Subject: Semi-dry blotting unit for 21 cm gels

Hello,

Our protein labs need a bench-top semi-dry blotting unit, with two flat plate electrodes, for large gels. We would sell about 200 a year as a mid-priced instrument.

The wet stack of paper, membrane and gel is 210 x 210 mm and, depending on the gel, 3 to 10 mm thick. It needs light, even pressure by hand, with the plates parallel within 0.5 mm. Closed and without leads, the unit must fit a shelf space 350 x 350 mm and 80 mm high. It should weigh under 4 kg, and nothing lifted during a run may exceed 2 kg.

Our power supply does the timing and gives at most 100 V, 1.2 A and 30 W. Runs last up to 60 minutes, and the stack must stay below 60 °C. The leads are fixed: shrouded 4 mm sockets with a nose 10 mm across and 14 mm long, below a shoulder 18 mm across. With the leads on and the unit closed, no finger may reach live metal. People will open it with the leads still on, so opening must break the circuit before a hand can get between the plates. It must close only one way round.

The buffer holds up to 20% methanol. Up to 50 ml gets squeezed out, and none may reach the bench. Both plates must come out for cleaning with ordinary hand tools. Washing is in mild detergent at up to 60 °C.

Students are not gentle. The lower plate must take a 300 N push from a hand, and any closure that is turned must survive 2 N m.

The maker is a small shop that machines plastics and cuts sheet metal. It has no plating baths, and the volume won't pay for moulds.

Regards,
Laboratory equipment purchasing

# The design

**What the stack asks for**

The stack sets the gap, anywhere from 3 to 10 mm, and the plates must stay parallel within 0.5 mm at both ends. The pressure is small. The hard cases are an over-strong hand, wet metal at 100 V, and a user who lifts the lid with the leads on.

**Closing on any thickness**

A hinged lid is quick, but its pivot suits one thickness. If it is level at 3 mm, its hinge side is 7 mm too low at 10 mm. Toggle latches have the same trouble with their fixed stroke. I use a loose lid, drawn down by three knobs on fixed studs. Three points set a plane, where a fourth could stay slack. The studs stand at the middle of the left side and at the two right corners, so the lid fits in one position of four.

The studs are M10 x 1.5 in glass-filled nylon, which insulates. The thread's lead angle is atan(1.5 / (π x 9)) = 3°, well below its friction angle, so the setting holds. A normal 0.1 N m gives about 100 / (0.2 x 10) = 50 N a knob. Three knobs give 150 N over 441 cm², or 3.4 kPa on average. The price is time: taking a knob off the closed unit needs up to 21 / 1.5 = 14 turns.

At 2 N m the same sum gives 1000 N a stud. That is 17 MPa on the thread's 58 mm², with at most 19 MPa of twist. Together they make √(17² + 3 x 19²) = 37 MPa, which the nylon carries, as it bears about 100 when moist.

**Two plates, two metals**

An anode of stainless steel would dissolve into the buffer. The anode is therefore titanium with 2 µm of platinum, about 2 g on its face. It is sputtered, since the shop has no plating bath. The cathode does not corrode this way, so 316 stainless steel is enough. Both are plain laser-cut squares, 214 mm wide and 1 mm thick.

Glue would trap buffer and fight the heat. Over 40 °C acrylic outgrows titanium by about 0.5 mm across the plate. Each plate lies loose on a 210 mm bed, with eight nylon screws just outside its edges. The screw heads pinch the plate by 0.1 mm and then land on a heel. They leave 2 x (110 - 4.75) = 210.5 mm clear for the paper. Heads are 1.5 mm high, so two facing heads would collide at a small gap. The upper screws are staggered against the lower ones.

**A base with no seam**

A tray cemented from sheet would have seams standing in methanol buffer. I mill it from one block of black cast acrylic and anneal it against crazing. Every hole is blind. The plate overhangs its bed by 2 mm, so buffer drips into the gutter. This is 6 mm deep and holds (240² - 210²) x 6 = 81 ml, or about 75 ml after the screw ears.

Current must leave the tray without a hole below the liquid. A titanium strip welded under the anode climbs across the gutter to the rim, where a 4 mm plug clamps it on a bonded steel bush. The strip's section is 1 mm² and its resistance about 16 mΩ, so 1.2 A wastes 0.02 W.

The rim is also the lid's stop. It stands 11 mm above the anode's face, and the cathode hangs 9 mm below the lid top, so the plates cannot come closer than 2 mm.

**The lid breaks the circuit**

A switch would have to break up to 1.2 A of direct current beside wet buffer, and it would need wiring and seals. The lead's own shoulder can do the job as long as the lid rises level. The anode plug stands on the base, under a 13 mm hole in the lid. The 10 mm nose passes the hole and the 18 mm shoulder does not, so the rising lid pulls the lead off.

Above the bench, the lid's skirt is at 11.8 mm when the lid meets the shoulder. A further 19 mm frees the socket, at 30.8 mm. The rim's top is at 31 mm, so the skirt still closes the side. At a 10 mm gap the skirt sits at 11 mm, and the lead stays fully home.

The black lead's plug rides on the lid, on a threaded post welded to the cathode's back. An acrylic collar surrounds its foot. The skirt also lets the lid stand with the cathode 19 mm clear. On the bare bench a wet cathode would leave a puddle, so the lid stands in a drip tray. This is 306 mm square, with a 2 mm floor and a rim 4 mm above it. On the shelf, the closed unit stands in it.

**Making 200 a year**

With no moulds, the plastic parts made in the shop are cut from acrylic sheet and rod, all but the drip tray. That is milled from 6 mm polypropylene sheet, which is tougher than acrylic and does not craze in methanol. The lid top is 8 mm sheet, and the four skirt walls are one 5 mm shape with square edges for solvent cement. The tray and cathode bed are faced, because cast sheet varies in thickness. The tray keeps 3.5 mm of floor under the stud holes. The collar is turned, and a red silicone ring for the anode plug is laser-cut. Knobs, studs, plugs, bush, weld post, plate screws and feet are catalogue parts.

**Order of assembly**

1. Stick on the feet and bond the bush into the rim.
2. Weld the strip to the anode away from any plastic, and coat both.
3. Lay in the anode, then fit its screws, plug and red ring.
4. Screw in the studs with silicone, so that a worn one can be turned out.
5. Cement the skirt and cathode bed to the lid top in a jig.
6. Weld the post to the cathode, then fit the cathode, its screws, the plug and the collar.
7. Check insulation and lead release, then run on the knobs.

**Check against the brief**

- Stack of 210 x 210 mm, 3 to 10 mm thick: met. The gap stops at 2 mm, and at 10 mm a knob still has about 12 mm of thread.
- Even pressure, with the plates parallel within 0.5 mm: to be tested. It rests on equal turns, not equal torque, because two of the three studs are on the right; a fifth of a turn is 0.3 mm.
- Shelf space: met. The knobs overhang the 290 mm lid and make it 310 x 310 mm. The drip tray under it is 306 mm square and adds 2 mm, so the height is 63 mm at the stop and 71 mm at a 10 mm gap.
- Mass: met at nominal sizes only. Tray 1.58, anode 0.21, lid 1.79, drip tray 0.18 and small parts 0.10 make 3.86 kg. Cast sheet at its thick limit, 9.2 mm for the lid top and 5.9 mm for the skirt, adds 0.15 kg and reaches 4 kg, so both must be gauged, or faced to size. The lid is 0.79 + 0.19 + 0.43 + 0.37 kg for top, skirt, bed and cathode, about 1.8 kg.
- Stack below 60 °C: to be tested. I estimate 53 °C after 60 minutes at 30 W. There is no thermal cut-out.
- No live metal in reach, closed with leads on: met. Even with the lid pushed aside, the widest opening is about 4 mm, and a test finger is 12 mm thick. Unplugged, both pins stand bare.
- Circuit broken on opening: missed. A level lift does break it in time, with 0.2 mm of overlap left at nominal sizes. If the front or left edge goes up first, that side can open while the lead, near the back right corner, is still on. The lid must be lifted level, with both hands. A lead without the shoulder defeats it, so only the specified leads may be used. Before release, the unit needs sealed switches that cut the current before a hand can get in, whichever edge rises first; the model that follows lacks them. Still to be worked out are their places round the rim, a type that breaks 1.2 A of direct current at 100 V, and a sealed way for their wires.
- One way round: met. In the three other positions at least two studs strike the solid lid.
- 50 ml caught: met for what the stack sheds in the base, at about 75 ml, and for what drips off the cathode once the lid is set down, as the drip tray holds over 300 ml. Missed for a drop that falls on the way: about 30 mm of bench lies bare between the two, so the lid must first drain over the base. Missed too for buffer that the skirt's edge picks up from the drip tray's floor: on the closed unit the skirt hangs outside the base, so its edge must be wiped before the lid goes back. Both misses stay open until the drip tray gets a lip that bridges the bare bench, and ribs that hold the skirt's edge above the buffer.
- Plates removable: met, with a screwdriver and a slim, deep 6 mm socket wrench.
- Buffer and washing at 60 °C: to be tested. Methanol can craze acrylic, and annealing only lowers the risk.
- 300 N on the lower plate: met. Between feet 252 mm apart, 300 x 252 / 4 on a bed 210 mm wide and 16 mm thick gives 2 MPa, where acrylic bears about 72. The gutter's 10 mm floor, nearer the feet, sees less.
- 2 N m on a knob: to be tested. Over a thick stack, 1000 N acts 33 mm outside the bed's corner. The section there, less the lead's hole, is about 101 x 8 mm and sees 31 MPa. I estimate a local peak near 50 MPa, against a strength of about 72. Sheet at its thin limit, 6.8 mm, would raise that to 69, so the lid top must be held to 8 mm.
- Mid-range price: not costed. The platinum coating, shop hours, bought parts and switches have yet to be priced for 200 a year.

design.py (build123d, millimetres) builds the pieces and their assembly, and ends with product, the parts list, where each made piece names the folder of its shop programs. Its other words: bodies: what moves as one, the first standing still; joins: how the copies of a body hold; joints: a tree, each at 0 in the pose drawn; after: joints that move first; loose: taken away before the rest moves; flexible: thin and springy; stops: copies that meet at the end of a range; order: each copy with the way it comes from, and how far; show: about six seconds of the product at work; comes_out: pulls right out; yearly: how many are made in a year; spec: the ratings, loads, sizes and flows of such a product; turn: leaves its place by turning.

FILE: design.py
from math import cos, radians, sin, sqrt, tan

from build123d import *


# Tray
TRAY = 274
TRAY_H = 28
CORNER_R = 3
TRAY_EDGE_R = 1.5
WELL = 240
WELL_R = 3  # the well's corners are round
FLOOR_T = 10
FOOT_D, FOOT_H, FOOT_R, FOOT_AT = 12, 3, 2, 126

# Electrodes: each lies unglued on a raised bed, so that it slides as the bed grows with heat and comes out for cleaning.
# An ear stands under every screw; the head pinches the plate's edge, outside the transfer area, and then lands on the ear's heel
PLATE, PLATE_R = 214, 1
PLATE_T = 1
BED, BED_R = 210, 1.5  # the plate overhangs it, so that buffer drips into the gutter and not under the plate
EAR_D, EAR_ROOT_R = 10, 3
PINCH = 0.1  # twice the sheet's tolerance
HEEL_H = PLATE_T - PINCH
ANODE_BED_Z = 16  # the gutter round it holds about 75 ml
CATHODE_BED_T = 8
SCREW_OUT, SCREW_END, SCREW_MID = 110, 98, 8
ANODE_SCREWS = [(s * x, s * y) for s in (1, -1) for x, y in
                ((-SCREW_END, SCREW_OUT), (-SCREW_MID, SCREW_OUT), (SCREW_END, SCREW_OUT), (SCREW_OUT, SCREW_MID))]
CATHODE_SCREWS = [(y, x) for x, y in ANODE_SCREWS]  # staggered, so that no two heads meet

# Nylon low head screw M5; the heads are lower than the least gap, and keep a tilted cathode off the anode
SCREW_D, SCREW_PITCH = 5, 0.8
SCREW_L = 8
HEAD_D, HEAD_H, HEAD_R = 9.5, 1.5, 0.6
SLOT_W, SLOT_DEPTH, SLOT_ANGLE = 1.2, 0.7, 60

# Clamp studs: nylon rod M10; a knob has 17 mm of thread at a gap of 4, and 11 at a gap of 12
STUD_D, STUD_PITCH, STUD_L, STUD_LEAD = 10, 1.5, 50, 0.6
STUD_IN = 20
STUD_AT = (TRAY + WELL) / 4
STUDS = [(-STUD_AT, 0), (STUD_AT, STUD_AT), (STUD_AT, -STUD_AT)]

# Lid: its top lands on the rim at an electrode gap of 2, so that the rim takes the force of an overtightened knob
LID, LID_H, LID_T = 290, 36, 8
LID_EDGE_R = 2
SKIRT_T = 5
SKIRT_H, SKIRT_L = LID_H - LID_T, LID - SKIRT_T
STUD_CLEAR_D, LEAD_CLEAR_D = 12, 13
LEAD_IN = 1.5  # under the four holes
LID_BESIDE, LID_ASKEW = 326, 1.5

# Drip tray: the open lid stands in it, and so does the closed unit on the shelf
DRIP, DRIP_WELL = 306, 300
DRIP_H, DRIP_FLOOR = 6, 2

# Terminals: standard 4 mm banana plugs, 19 long, with M4 shanks
PIN_TO_STUD = 50
ANODE_PIN = (STUD_AT - PIN_TO_STUD, STUD_AT)
CATHODE_PIN = (-72, -72)
HEX_AF, HEX_H = 6, 3
PIN_L, PIN_D, NOSE_R = 19, 3.95, 1.5
PIN_TIP = HEX_H + PIN_L
WAIST_D, WAIST_Z, WAIST_L = 3.4, 8.5, 10.5
LANTERN_D, LANTERN_END_D, LANTERN_L, LANTERN_T = 4.2, 3.75, 10, 0.15  # a barrel whose ends lie below the nose
LEAVES, SLIT_W, SLIT_L, SEAM = 6, 0.5, 8.5, 20  # curled from strip, with a seam that stays open by so many degrees
SHANK_D, SHANK_PITCH, SHANK_L, SHANK_LEAD = 4, 0.7, 6, 0.5
RING_D, RING_BORE, RING_H = 11.5, HEX_AF, 1.5
BUSH_D, BUSH_L, BUSH_SEAT_D = 6, 8, 6.1  # the anode plug's thread in the rim
COLLAR_D, COLLAR_H, COLLAR_BORE = 22, 11, 11
COLLAR_STEP_D, COLLAR_STEP_H, COLLAR_EDGE = 16, 2, 0.5
COLLAR_SEAT_D, COLLAR_SUNK = COLLAR_D + 0.2, 1
POST_D, POST_L, FLANGE_D, FLANGE_T = 6, 16, 7.5, 0.8  # tapped weld stud ISO 13918 IT M4
POST_CLEAR_D, WELD_CLEAR_D = 7, 11

# Interlock: the two leads that are supplied with the unit end in shrouded 4 mm sockets of these sizes. The nose passes the lid's hole
# and the shoulder does not, so the rising lid pulls the red lead clear of its plug before the skirt leaves the rim, but only in a level lift.
SOCKET_NOSE_D, SOCKET_NOSE_L, SOCKET_SHOULDER_D = 10, 14, 18

# Anode link: a titanium strip from the plug, down across the gutter, to the anode's underside; both its seats drain into the gutter
LINK_T, LINK_W, LINK_R, LINK_SLOPE = 0.5, 2, 1, 55
LINK_KNEE = 9.5  # from the plug to the first bend
EYE_D, EYE_HOLE = 8, 4.3
PAD_W, PAD_L = 8, 10
LINK_PLAY, PAD_SEAT_R, SEAT_DEPTH = 0.5, 1.5, 0.7
EYE_SEAT_D, EYE_SEAT_Z = EYE_D + 2 * LINK_PLAY, TRAY_H - SEAT_DEPTH
LINK_DROP = EYE_SEAT_Z + LINK_T - ANODE_BED_Z
PAD_FROM = STUD_AT - PLATE / 2 + 1  # from the plug to the pad, just under the anode's edge

# Stock star knob with a through bush M10
LOBES, KNOB_D, LOBE_R, VALLEY_R = 5, 53, 7.5, 9
KNOB_H, GRIP_H, GRIP_EDGE_R, GRIP_UNDER_R, DRAFT = 22, 12, 4, 2, 1.5
KNOB_BORE, DISH_D, DISH_DEPTH, DISH_LIP = 11, 17, 1, 0.4
HUB_D, HUB_H = 20, KNOB_H - GRIP_H
INSERT_D, INSERT_L, INSERT_MOUTH_D = 14, 17, 11.5
INSERT_SUNK = 0.5  # only the plastic hub turns on the lid
KNOB_PARKED = 47  # the hub's face above the bench
KNOB_ANGLES = (-2, -4, 58)

# Heights above the bench; those of the lid and its parts are above the drip tray's floor, on which the lid stands
RIM_Z = FOOT_H + TRAY_H
ANODE_Z = FOOT_H + ANODE_BED_Z + PLATE_T
BUSH_TOP = FOOT_H + EYE_SEAT_Z
EYE_TOP = BUSH_TOP + LINK_T
STUD_TOP = RIM_Z - STUD_IN + STUD_L
CATHODE_Z = SKIRT_H - CATHODE_BED_T - PLATE_T
POST_TOP = CATHODE_Z + PLATE_T + POST_L
LID_SHUT = RIM_Z - SKIRT_H - DRIP_FLOOR  # the skirt's edge, with no stack between the electrodes

RUN_OUT = 1.5  # pitches by which a tap passes the screw's tip, and its drill passes the tap
UP = (Align.CENTER, Align.CENTER, Align.MIN)
DOWN = (Align.CENTER, Align.CENTER, Align.MAX)


def tapped(d, pitch, screw):
    """A blind thread from z = 0 down, for so long a screw."""
    with BuildPart(mode=Mode.PRIVATE) as hole:
        Cylinder(d / 2, screw + RUN_OUT * pitch, align=DOWN)
        Cylinder((d - pitch) / 2, screw + 2 * RUN_OUT * pitch, align=DOWN)
    return hole.part


def bed_outline(screws, size=BED):
    """An electrode's bed, with a round ear for each screw and a radius at the ears' roots."""
    with BuildSketch() as bed:
        RectangleRounded(size + 2 * EAR_ROOT_R, size + 2 * EAR_ROOT_R, BED_R + EAR_ROOT_R)
        with Locations(screws):
            Circle(EAR_D / 2 + EAR_ROOT_R)
        offset(amount=-EAR_ROOT_R)
    return bed.sketch


def eye_seat():
    """The recess in the rim that takes the link's eye and neck."""
    with BuildSketch() as seat:
        with Locations(ANODE_PIN):
            Circle(EYE_SEAT_D / 2)
            Rectangle(LINK_W + 2 * LINK_PLAY, LINK_KNEE, align=(Align.CENTER, Align.MAX))
    return seat.sketch


def pad_seat():
    """The recess in the anode bed that takes the link's pad."""
    with BuildSketch() as seat:
        with Locations((ANODE_PIN[0], STUD_AT - PAD_FROM - PAD_L - LINK_PLAY)):
            RectangleRounded(PAD_W + 2 * LINK_PLAY, 2 * PAD_L, PAD_SEAT_R, align=(Align.CENTER, Align.MIN))
    return seat.sketch


def make_tray():
    with BuildPart() as tray:
        with BuildSketch():
            RectangleRounded(TRAY, TRAY, CORNER_R)
        extrude(amount=TRAY_H)
        fillet(tray.edges().group_by(Axis.Z)[0], TRAY_EDGE_R)
        with BuildSketch(Plane.XY.offset(FLOOR_T)):
            RectangleRounded(WELL, WELL, WELL_R)
        extrude(amount=TRAY_H, mode=Mode.SUBTRACT)
        with BuildSketch(Plane.XY.offset(FLOOR_T)):
            add(bed_outline(ANODE_SCREWS))
        extrude(amount=ANODE_BED_Z + HEEL_H - FLOOR_T)
        with Locations((0, 0, ANODE_BED_Z)):
            Box(2 * SCREW_OUT, 2 * SCREW_OUT, HEEL_H, align=UP, mode=Mode.SUBTRACT)
        for seat, z in ((eye_seat(), TRAY_H), (pad_seat(), ANODE_BED_Z)):
            with BuildSketch(Plane.XY.offset(z)):
                add(seat)
            extrude(amount=-SEAT_DEPTH, mode=Mode.SUBTRACT)
        with Locations([(x, y, ANODE_BED_Z + HEEL_H) for x, y in ANODE_SCREWS]):
            add(tapped(SCREW_D, SCREW_PITCH, SCREW_L), mode=Mode.SUBTRACT)
        with Locations([(x, y, TRAY_H) for x, y in STUDS]):
            add(tapped(STUD_D, STUD_PITCH, STUD_IN), mode=Mode.SUBTRACT)
        with Locations((*ANODE_PIN, EYE_SEAT_Z)):
            Hole(BUSH_SEAT_D / 2, BUSH_L)
    return tray.part


def make_drip_tray():
    with BuildPart() as drip_tray:
        with BuildSketch():
            RectangleRounded(DRIP, DRIP, WELL_R + (DRIP - DRIP_WELL) / 2)
        extrude(amount=DRIP_H)
        with BuildSketch(Plane.XY.offset(DRIP_FLOOR)):
            RectangleRounded(DRIP_WELL, DRIP_WELL, WELL_R)
        extrude(amount=DRIP_H, mode=Mode.SUBTRACT)
    return drip_tray.part


def make_electrode():
    with BuildPart() as electrode:
        with BuildSketch():
            RectangleRounded(PLATE, PLATE, PLATE_R)
        extrude(amount=PLATE_T)
    return electrode.part


def make_link():
    """Origin: the middle of the eye's underside."""
    ankle = LINK_KNEE + LINK_DROP / tan(radians(LINK_SLOPE))
    with BuildPart() as link:
        with BuildSketch(Plane.YZ):
            with BuildLine():
                FilletPolyline((0, LINK_T / 2), (-LINK_KNEE, LINK_T / 2), (-ankle, LINK_T / 2 - LINK_DROP),
                               (-PAD_FROM, LINK_T / 2 - LINK_DROP), radius=LINK_R + LINK_T / 2)
            trace(line_width=LINK_T)
        extrude(amount=LINK_W / 2, both=True)
        Cylinder(EYE_D / 2, LINK_T, align=UP)
        with Locations((0, -PAD_FROM - PAD_L / 2, -LINK_DROP)):
            Box(PAD_W, PAD_L, LINK_T, align=UP)
        Hole(EYE_HOLE / 2)
    return link.part


def make_pin():
    """The solid core of a 4 mm plug. Origin: the middle of the face under the hexagon."""
    with BuildPart() as pin:
        with BuildSketch():
            RegularPolygon(HEX_AF / 2, 6, major_radius=False)
        extrude(amount=HEX_H)
        Cylinder(PIN_D / 2, PIN_TIP, align=UP)
        fillet(pin.edges().group_by(Axis.Z)[-1], NOSE_R)
        Cylinder(SHANK_D / 2, SHANK_L, align=DOWN)
        chamfer(pin.edges().group_by(Axis.Z)[0], SHANK_LEAD)
        with BuildSketch(Plane.XY.offset(WAIST_Z)):
            Circle(HEX_AF / 2)
            Circle(WAIST_D / 2, mode=Mode.SUBTRACT)
        extrude(amount=WAIST_L, mode=Mode.SUBTRACT)
    return pin.part


def make_lantern():
    """The plug's barrelled contact spring. It lies captive in the waist and turns there, so that twisting a lead cannot undo the plug."""
    with BuildPart() as lantern:
        with BuildSketch(Plane.XZ):
            with BuildLine():
                outer, inner = (ThreePointArc((LANTERN_END_D / 2 - t, 0), (LANTERN_D / 2 - t, LANTERN_L / 2), (LANTERN_END_D / 2 - t, LANTERN_L))
                                for t in (0, LANTERN_T))
                for end in (0, 1):
                    Line(outer @ end, inner @ end)
            make_face()
        revolve(axis=Axis.Z, revolution_arc=360 - SEAM)
        leaf = (360 - SEAM) / LEAVES
        with Locations((0, 0, LANTERN_L / 2)), PolarLocations(LANTERN_D / 2, LEAVES - 1, leaf, leaf * (LEAVES - 1)):
            Box(LANTERN_D / 2, SLIT_W, SLIT_L, mode=Mode.SUBTRACT)
    return lantern.part


def make_bush():
    with BuildPart() as bush:
        Cylinder(BUSH_D / 2, BUSH_L, align=DOWN)
        Hole(SHANK_D / 2)
    return bush.part


def make_ring():
    with BuildPart() as ring:
        Cylinder(RING_D / 2, RING_H, align=UP)
        Hole(RING_BORE / 2)
    return ring.part


def make_lid_top():
    with BuildPart() as top:
        with BuildSketch():
            RectangleRounded(LID, LID, CORNER_R)
        extrude(amount=LID_T)
        fillet(top.edges().group_by(Axis.Z)[-1], LID_EDGE_R)
        with Locations(STUDS):
            Hole(STUD_CLEAR_D / 2)
        with Locations(ANODE_PIN):
            Hole(LEAD_CLEAR_D / 2)
        chamfer([hole.edge() for hole in top.faces().sort_by(Axis.Z)[0].inner_wires()], LEAD_IN)
        with Locations((*CATHODE_PIN, LID_T)):
            CounterBoreHole(POST_CLEAR_D / 2, COLLAR_SEAT_D / 2, COLLAR_SUNK)
    return top.part


def make_skirt():
    """One of four walls that butt each against the next; it lies flat, outer face up, and its +x end forms the lid's corner."""
    with BuildPart() as wall:
        Box(SKIRT_L, SKIRT_H, SKIRT_T, align=UP)
        fillet(wall.edges().group_by(Axis.Z)[-1].sort_by(Axis.X)[-1], CORNER_R)
    return wall.part


def make_cathode_bed():
    with BuildPart() as bed:
        with BuildSketch(Plane.XY.offset(-HEEL_H)):
            add(bed_outline(CATHODE_SCREWS))
        extrude(amount=HEEL_H + CATHODE_BED_T)
        Box(2 * SCREW_OUT, 2 * SCREW_OUT, HEEL_H, align=DOWN, mode=Mode.SUBTRACT)
        with Locations(CATHODE_SCREWS):
            Hole(SCREW_D / 2)
        with Locations(CATHODE_PIN):
            Hole(WELD_CLEAR_D / 2)
    return bed.part


def make_post():
    with BuildPart() as post:
        Cylinder(POST_D / 2, POST_L, align=UP)
        Cylinder(FLANGE_D / 2, FLANGE_T, align=UP)
        with Locations((0, 0, POST_L)):
            add(tapped(SHANK_D, SHANK_PITCH, SHANK_L), mode=Mode.SUBTRACT)
    return post.part


def make_collar():
    with BuildPart() as collar:
        Cylinder(COLLAR_D / 2, COLLAR_H, align=UP)
        chamfer(collar.edges().group_by(Axis.Z)[-1], COLLAR_EDGE)
        with Locations((0, 0, COLLAR_H)):
            CounterBoreHole(COLLAR_BORE / 2, COLLAR_STEP_D / 2, COLLAR_STEP_H)
    return collar.part


def star():
    """The knob's outline: round lobes and the hollows that are tangent to them."""
    half, reach = radians(180 / LOBES), KNOB_D / 2 - LOBE_R
    hollow = reach * cos(half) + sqrt((LOBE_R + VALLEY_R) ** 2 - (reach * sin(half)) ** 2)
    lobe = Vector(reach, 0)
    flank = lobe + (Vector(hollow * cos(half), hollow * sin(half)) - lobe).normalized() * LOBE_R
    with BuildSketch() as outline:
        with BuildLine():
            for k in range(LOBES):
                a, b, c, d = (p.rotate(Axis.Z, 360 / LOBES * (k + n)) for p, n in (
                    (Vector(flank.X, -flank.Y), 0), (Vector(KNOB_D / 2, 0), 0), (flank, 0), (Vector(flank.X, -flank.Y), 1)))
                ThreePointArc(a, b, c)
                RadiusArc(c, d, VALLEY_R)
        make_face()
    return outline.sketch


def make_insert():
    """The knob's bush. Origin: the middle of the hub's face."""
    with BuildPart() as insert:
        with Locations((0, 0, INSERT_SUNK)):
            Cylinder(INSERT_D / 2, INSERT_L, align=UP)
        with Locations(Plane.XY.offset(INSERT_SUNK).reverse()):
            CounterSinkHole(STUD_D / 2, INSERT_MOUTH_D / 2, counter_sink_angle=90)
    return insert.part


def make_knob():
    with BuildPart() as knob:
        with BuildSketch(Plane.XY.offset(HUB_H)):
            add(star())
        extrude(amount=GRIP_H, taper=DRAFT)
        fillet(knob.edges().group_by(Axis.Z)[-1], GRIP_EDGE_R)
        fillet(knob.edges().group_by(Axis.Z)[0], GRIP_UNDER_R)
        Cylinder(HUB_D / 2, HUB_H, align=UP)
        with BuildSketch(Plane.XZ):
            Polygon((0, 0), (KNOB_BORE / 2, 0), (KNOB_BORE / 2, KNOB_H - DISH_DEPTH),
                    (DISH_D / 2 - DISH_LIP, KNOB_H - DISH_LIP), (DISH_D / 2, KNOB_H), (0, KNOB_H), align=None)
        revolve(axis=Axis.Z, mode=Mode.SUBTRACT)
        Cylinder(INSERT_D / 2, INSERT_SUNK + INSERT_L, align=UP, mode=Mode.SUBTRACT)
    return knob.part


def make_screw():
    with BuildPart() as screw:
        Cylinder(HEAD_D / 2, HEAD_H, align=UP)
        fillet(screw.edges().group_by(Axis.Z)[-1], HEAD_R)
        with Locations((0, 0, HEAD_H)):
            Box(HEAD_D, SLOT_W, 2 * SLOT_DEPTH, mode=Mode.SUBTRACT)
        Cylinder(SCREW_D / 2, SCREW_L, align=DOWN)
    return screw.part


def make_stud():
    with BuildPart() as stud:
        Cylinder(STUD_D / 2, STUD_L, align=DOWN)
        chamfer(stud.edges().filter_by(GeomType.CIRCLE), STUD_LEAD)
    return stud.part


def make_foot():
    with BuildPart() as foot:
        Cylinder(FOOT_D / 2, FOOT_H, align=DOWN)
        fillet(foot.edges().group_by(Axis.Z)[0], FOOT_R)
    return foot.part


DRIP_PLACE = Location((-LID_BESIDE, 0, 0), (0, 0, LID_ASKEW))
LID_PLACE = DRIP_PLACE * Location((0, 0, DRIP_FLOOR))

if __name__ == "__main__":
    electrode, pin, screw, stud, foot = make_electrode(), make_pin(), make_screw(), make_stud(), make_foot()
    skirt, knob, insert, lantern = make_skirt(), make_knob(), make_insert(), make_lantern()
    knob_places = [Location((x, y, KNOB_PARKED), (0, 0, a)) for (x, y), a in zip(STUDS, KNOB_ANGLES)]
    lantern_place = Location((0, 0, WAIST_Z))
    skirt_place = Location((SKIRT_T / 2, SKIRT_T - LID / 2, SKIRT_H / 2), (90, 0, 0))
    assembly = Compound(children=[
        Location((0, 0, FOOT_H)) * make_tray(),  # Tray-1
        *[Location((x * FOOT_AT, y * FOOT_AT, FOOT_H)) * foot for x in (-1, 1) for y in (-1, 1)],  # Foot
        Location((0, 0, ANODE_Z - PLATE_T)) * electrode,  # Anode-1
        Location((*ANODE_PIN, BUSH_TOP)) * make_bush(),  # Rim bush-1
        Location((*ANODE_PIN, BUSH_TOP)) * make_link(),  # Anode link-1
        *[Location((x, y, ANODE_Z), (0, 0, SLOT_ANGLE)) * screw for x, y in ANODE_SCREWS],  # Plate screw
        Location((*ANODE_PIN, EYE_TOP)) * pin,  # Terminal pin-1
        Location((*ANODE_PIN, EYE_TOP)) * lantern_place * lantern,  # Lantern-1
        Location((*ANODE_PIN, RIM_Z)) * make_ring(),  # Red ring-1
        *[Location((x, y, STUD_TOP)) * stud for x, y in STUDS],  # Stud
        *[place * knob for place in knob_places],  # Knob
        *[place * insert for place in knob_places],  # Knob insert
        DRIP_PLACE * make_drip_tray(),  # Drip tray-1
        LID_PLACE * Location((0, 0, SKIRT_H)) * make_lid_top(),  # Lid top-1
        *[LID_PLACE * Rotation(0, 0, 90 * k) * skirt_place * skirt for k in range(4)],  # Skirt wall
        LID_PLACE * Location((0, 0, CATHODE_Z + PLATE_T)) * make_cathode_bed(),  # Cathode bed-1
        LID_PLACE * Location((0, 0, CATHODE_Z)) * electrode,  # Cathode-1
        LID_PLACE * Location((*CATHODE_PIN, CATHODE_Z + PLATE_T)) * make_post(),  # Cathode post-1
        *[LID_PLACE * Location((x, y, CATHODE_Z), (180, 0, 0)) * screw for x, y in CATHODE_SCREWS],  # Plate screw
        LID_PLACE * Location((*CATHODE_PIN, POST_TOP)) * pin,  # Terminal pin-2
        LID_PLACE * Location((*CATHODE_PIN, POST_TOP)) * lantern_place * lantern,  # Lantern-2
        LID_PLACE * Location((*CATHODE_PIN, LID_H - COLLAR_SUNK)) * make_collar(),  # Collar-1
    ])


def copies(name, first, last):
    return [f"{name}-{n}" for n in range(first, last + 1)]


def thread(male, d, pitch, start, length):
    return {"male": male, "d": d, "pitch": pitch, "from": list(start), "to": [start[0], start[1], start[2] - length]}


ABOVE, BELOW = [0, 0, 1], [0, 0, -1]
BLUE, PLATINUM = "clear #0c0ca8 plastic", "#b0aca4 matt metal"
PLUG, STAR_KNOB = "4 mm banana plug with lantern spring and M4 stud, gold-plated, 16 A", "five-lobe star knob 53 with brass through bush M10"

LID_RAISED = STUD_TOP + 3 - DRIP_FLOOR
LID_PIVOT = [-LID_BESIDE / 2, -LID_BESIDE / 2 / tan(radians(LID_ASKEW / 2)), 0]

# A knob's turn, in degrees, when it bears on the shut lid, leaves its thread, and is clear of the raised lid.
KNOBS = ("knob 1", "knob 2", "knob 3")
KNOB_TIGHT, KNOB_FREE, KNOB_OFF = ((z - KNOB_PARKED) / STUD_PITCH * 360 for z in (RIM_Z + LID_T, STUD_TOP, DRIP_FLOOR + LID_RAISED + LID_H + 4))

# The lid's height when it meets the shoulder of a red lead that was left on, and when it has pulled that off the plug
LID_MEETS_LEAD = EYE_TOP + HEX_H + SOCKET_NOSE_L - LID_H - DRIP_FLOOR
LID_PARTS_LEAD = LID_MEETS_LEAD + PIN_L

# Forces of the hand, N and N mm
LID_WEIGHT, PLUG_DRAG, SPIN, TIGHTEN = 18, 8, 0.3, 100
THREAD = ["Knob insert-1", "Stud-1"]
KNOB_ACT = {"joint": "knob 1", "grip": "Knob-1", "at": [KNOB_D / 2 - STUD_AT, 0, KNOB_PARKED + KNOB_H - GRIP_H / 2], "hold": "Tray-1", "source": "worked"}
LID_ACT = {"grip": "Skirt wall-1", "at": list((LID_PLACE * Location((0, -LID / 2, SKIRT_H / 2))).position), "hold": "Tray-1", "by": ["weight"], "source": "worked"}
LEAD_ACT = {"mate": "4 mm socket", "grip": "Terminal pin-1", "at": [*ANODE_PIN, EYE_TOP + PIN_TIP], "hold": "Tray-1", "by": ["Lantern-1"], "source": "worked"}

product = {
    "name": "Semi-dry blotting unit, 21 x 21 cm",
    "yearly": 200,
    "pieces": {
        "Tray": {"folder": "tray", "material": "acrylic", "finish": "black plastic"},
        "Anode": {"folder": "anode", "material": "titanium grade 2", "finish": PLATINUM},
        "Anode link": {"folder": "anode_link", "material": "titanium grade 2", "finish": PLATINUM},
        "Red ring": {"folder": "red_ring", "material": "silicone", "finish": "#d8352a plastic"},
        "Lid top": {"folder": "lid_top", "material": "acrylic", "finish": BLUE},
        "Skirt wall": {"folder": "skirt_wall", "material": "acrylic", "finish": BLUE},
        "Cathode bed": {"folder": "cathode_bed", "material": "acrylic", "finish": "clear"},
        "Cathode": {"folder": "cathode", "material": "stainless steel 316", "finish": "stainless steel"},
        "Collar": {"folder": "collar", "material": "acrylic", "finish": "#d5d3e4 plastic"},  # clear, frosted by turning
        "Drip tray": {"folder": "drip_tray", "material": "PP", "finish": "white plastic"},
        "Terminal pin": {"bought": PLUG, "material": "brass C360", "finish": "gold", "grams": 3,
                         "threads": [thread(True, SHANK_D, SHANK_PITCH, (0, 0, 0), SHANK_L)]},
        "Lantern": {"bought": PLUG, "material": "beryllium copper", "finish": "gold", "grams": 0.1, "flexible": True},
        "Rim bush": {"bought": "knurled bond-in threaded insert M4x8, stainless", "material": "stainless steel 316", "finish": "stainless steel", "grams": 1,
                     "threads": [thread(False, SHANK_D, SHANK_PITCH, (0, 0, 0), BUSH_L)]},
        "Cathode post": {"bought": "tapped weld stud ISO 13918 IT M4x16", "material": "stainless steel 316", "finish": "stainless steel", "grams": 3,
                         "threads": [thread(False, SHANK_D, SHANK_PITCH, (0, 0, POST_L), SHANK_L + RUN_OUT * SHANK_PITCH)]},
        "Knob": {"bought": STAR_KNOB, "material": "PP", "finish": "#2e2f33 plastic", "grams": 14},
        "Knob insert": {"bought": STAR_KNOB, "material": "brass C360", "finish": "brass", "grams": 11,
                        "threads": [thread(False, STUD_D, STUD_PITCH, (0, 0, INSERT_SUNK + INSERT_L), INSERT_L)]},
        "Plate screw": {"bought": "nylon slotted low head screw M5x8", "material": "PA6", "finish": "white plastic", "grams": 0.3,
                        "threads": [thread(True, SCREW_D, SCREW_PITCH, (0, 0, 0), SCREW_L)]},
        "Stud": {"bought": "glass-filled nylon threaded stud M10x50", "material": "PA6-GF30", "finish": "#eee2cc plastic", "grams": 4.4,
                 "threads": [thread(True, STUD_D, STUD_PITCH, (0, 0, 0), STUD_L)]},
        "Foot": {"bought": "FOOT 12x3", "finish": "black rubber"},
    },
    "bodies": {
        "base": ["Tray-1"],
        "drip tray": ["Drip tray-1"],
        "lid": ["Lid top-1", *copies("Skirt wall", 1, 4), "Cathode bed-1", "Cathode-1", "Cathode post-1",
                *copies("Plate screw", 9, 16), "Terminal pin-2", "Lantern-2", "Collar-1"],
        **{name: [f"Knob-{n}", f"Knob insert-{n}"] for n, name in enumerate(KNOBS, 1)},
    },
    "joins": [
        *[[foot, "Tray-1", "glue"] for foot in copies("Foot", 1, 4)],  # self-adhesive
        *[[stud, "Tray-1", "glue"] for stud in copies("Stud", 1, 3)],  # a film of neutral silicone locks the thread; pliers turn a worn stud out
        ["Rim bush-1", "Tray-1", "glue"],  # epoxy; the plug clamps the link's eye on the bush, metal to metal
        ["Anode link-1", "Anode-1", "weld"],  # spot weld
        ["Red ring-1", "Terminal pin-1", "press"],  # stretched over the hexagon, it keeps splashes off the eye, and pulls off by hand
        *[[wall, "Lid top-1", "glue"] for wall in copies("Skirt wall", 1, 4)],  # solvent cement, as all acrylic seams of the lid
        *[[f"Skirt wall-{n}", f"Skirt wall-{n % 4 + 1}", "glue"] for n in range(1, 5)],
        ["Cathode bed-1", "Lid top-1", "glue"],  # in a jig, with a stepped pin through the post's two holes and the threads plugged
        ["Collar-1", "Lid top-1", "glue"],
        ["Cathode post-1", "Cathode-1", "weld"],  # capacitor-discharge stud weld, placed by a template from two edges; it leaves the face smooth
    ],
    "joints": [
        *[{"name": name, "type": "screw", "on": "base", "moves": name, "at": [x, y, KNOB_PARKED], "axis": ABOVE, "pitch": STUD_PITCH,
           "range": [KNOB_TIGHT, KNOB_OFF], "comes_out": True, "after": {"lid.slide": LID_SHUT, "lid.turn": -LID_ASKEW}} for name, (x, y) in zip(KNOBS, STUDS)],
        {"name": "lid", "type": "turn-slide", "on": "base", "moves": "lid", "at": LID_PIVOT, "axis": ABOVE,
         "range": {"slide": [0, LID_RAISED], "turn": [-LID_ASKEW, 0]}, "loose": True, "after": {"lid.slide": LID_RAISED, **dict.fromkeys(KNOBS, KNOB_OFF)}},
        {"name": "drip tray", "type": "turn-slide", "on": "base", "moves": "drip tray", "at": [-LID_BESIDE, 0, 0], "axis": ABOVE,
         "range": {"slide": [0, 30], "turn": [-LID_ASKEW, 0]}, "loose": True, "after": {"lid.slide": LID_SHUT, "lid.turn": -LID_ASKEW}},
    ],
    "stops": [{"joint": name, "at": KNOB_TIGHT, "between": [f"Knob-{n}", "Lid top-1"]} for n, name in enumerate(KNOBS, 1)],
    "order": [
        {"put": ["Tray-1"]},
        {"put": copies("Foot", 1, 4), "from": BELOW, "travel": 10},
        {"put": ["Rim bush-1"], "from": ABOVE, "travel": 20},
        {"group": "anode", "steps": [{"put": ["Anode-1"]}, {"put": ["Anode link-1"], "from": BELOW, "travel": 20}]},
        {"put": ["@anode"], "from": ABOVE, "travel": 30},
        {"put": copies("Plate screw", 1, 8), "from": ABOVE, "travel": 30},
        {"put": ["Terminal pin-1", "Lantern-1"], "from": ABOVE, "travel": 20},
        {"put": ["Red ring-1"], "from": ABOVE, "travel": 30},
        {"put": copies("Stud", 1, 3), "from": ABOVE, "travel": 30},
        *[{"put": [f"Knob-{n}", f"Knob insert-{n}"], "from": ABOVE, "travel": 30} for n in (1, 2, 3)],
        {"group": "cathode", "steps": [{"put": ["Cathode-1"]}, {"put": ["Cathode post-1"], "from": ABOVE, "travel": 10}]},
        {"group": "lid", "steps": [
            {"put": ["Lid top-1"]},
            *[{"put": [wall], "from": BELOW, "travel": 40} for wall in copies("Skirt wall", 1, 4)],
            {"put": ["Cathode bed-1"], "from": BELOW, "travel": 40},
            {"put": ["@cathode"], "from": BELOW, "travel": 50},
            {"put": copies("Plate screw", 9, 16), "from": BELOW, "travel": 30},
            {"put": ["Terminal pin-2", "Lantern-2"], "from": ABOVE, "travel": 20},
            {"put": ["Collar-1"], "from": ABOVE, "travel": 30}]},
        {"put": ["Drip tray-1"], "from": ABOVE, "travel": 30},
        {"put": ["@lid"], "from": ABOVE, "travel": 70},
    ],
    "show": [
        {"move": dict.fromkeys(KNOBS, KNOB_OFF), "seconds": 1.5},
        {"move": {"lid.slide": LID_RAISED}, "seconds": 0.7},
        {"move": {"lid.turn": -LID_ASKEW}, "seconds": 1},
        {"move": {"lid.slide": LID_SHUT}, "seconds": 1},
        {"move": dict.fromkeys(KNOBS, KNOB_TIGHT), "seconds": 2},
    ],
    "spec": {
        "grams": 3800, "volts": 100, "watts": 30,  # the supply times the run, 60 minutes at most; 30 W warm the stack to about 53 C in that time
        "leads": {"socket": "4 mm, shrouded", "nose_d": SOCKET_NOSE_D, "nose_length": SOCKET_NOSE_L, "shoulder_d": SOCKET_SHOULDER_D},
        "mates": [["Terminal pin-1", "4 mm plug"], ["Terminal pin-2", "4 mm plug"]],
        "wetted": ["Tray-1", "Anode-1", "Anode link-1", "Cathode-1", "Cathode bed-1", *copies("Plate screw", 1, 16), "Drip tray-1"],
        "meets": ["water", "transfer buffer with 20% methanol"], "range_c": [4, 60],
        "loads": [{"on": "Anode-1", "newtons": 300, "way": BELOW}, {"joint": "knob 2", "newton_metres": 2}],
        "acts": [
            {"act": "spin knob off", **KNOB_ACT, "from": 0, "to": KNOB_FREE, "by": [THREAD], "curve": [[0, SPIN], [KNOB_FREE, SPIN]]},
            {"act": "lift", **LID_ACT, "joint": "lid.slide", "from": 0, "to": LID_RAISED, "curve": [[0, LID_WEIGHT], [LID_RAISED, LID_WEIGHT]]},
            {"act": "set lid down", **LID_ACT, "joint": "lid.slide", "from": LID_RAISED, "to": LID_SHUT, "curve": [[LID_RAISED, -LID_WEIGHT], [LID_SHUT, -LID_WEIGHT]]},
            {"act": "tighten knob", **KNOB_ACT, "from": KNOB_FREE, "to": KNOB_TIGHT, "by": [THREAD, ["Knob-1", "Lid top-1"], "back pressure of the wet stack"],
             "curve": [[KNOB_FREE, SPIN], [KNOB_TIGHT + 120, SPIN], [KNOB_TIGHT, TIGHTEN]]},
            {"act": "push lead on", **LEAD_ACT, "from": 0, "to": PIN_L, "curve": [[0, 0], [5, 0], [8, 10], [10, PLUG_DRAG], [PIN_L, PLUG_DRAG]]},
            {"act": "pull lead off", **LEAD_ACT, "from": PIN_L, "to": 0, "curve": [[PIN_L, 10], [PIN_L - 1, PLUG_DRAG], [9, PLUG_DRAG], [5, 0], [0, 0]]},
            {"act": "loosen knob", **KNOB_ACT, "from": KNOB_TIGHT, "to": KNOB_FREE, "by": [THREAD, ["Knob-1", "Lid top-1"], "back pressure of the wet stack"],
             "curve": [[KNOB_TIGHT, 0.7 * TIGHTEN], [KNOB_TIGHT + 120, SPIN], [KNOB_FREE, SPIN]]},
            {"act": "take lid off, parting a red lead that was left on", **LID_ACT, "joint": "lid.slide", "from": LID_SHUT, "to": LID_RAISED,
             "by": ["weight", "drag of the lead's socket"],
             "curve": [[LID_SHUT, LID_WEIGHT], [LID_MEETS_LEAD, LID_WEIGHT], [LID_MEETS_LEAD + 1, LID_WEIGHT + PLUG_DRAG],
                       [LID_MEETS_LEAD + 10, LID_WEIGHT + PLUG_DRAG], [LID_PARTS_LEAD, LID_WEIGHT], [LID_RAISED, LID_WEIGHT]]},
        ],
    },
}
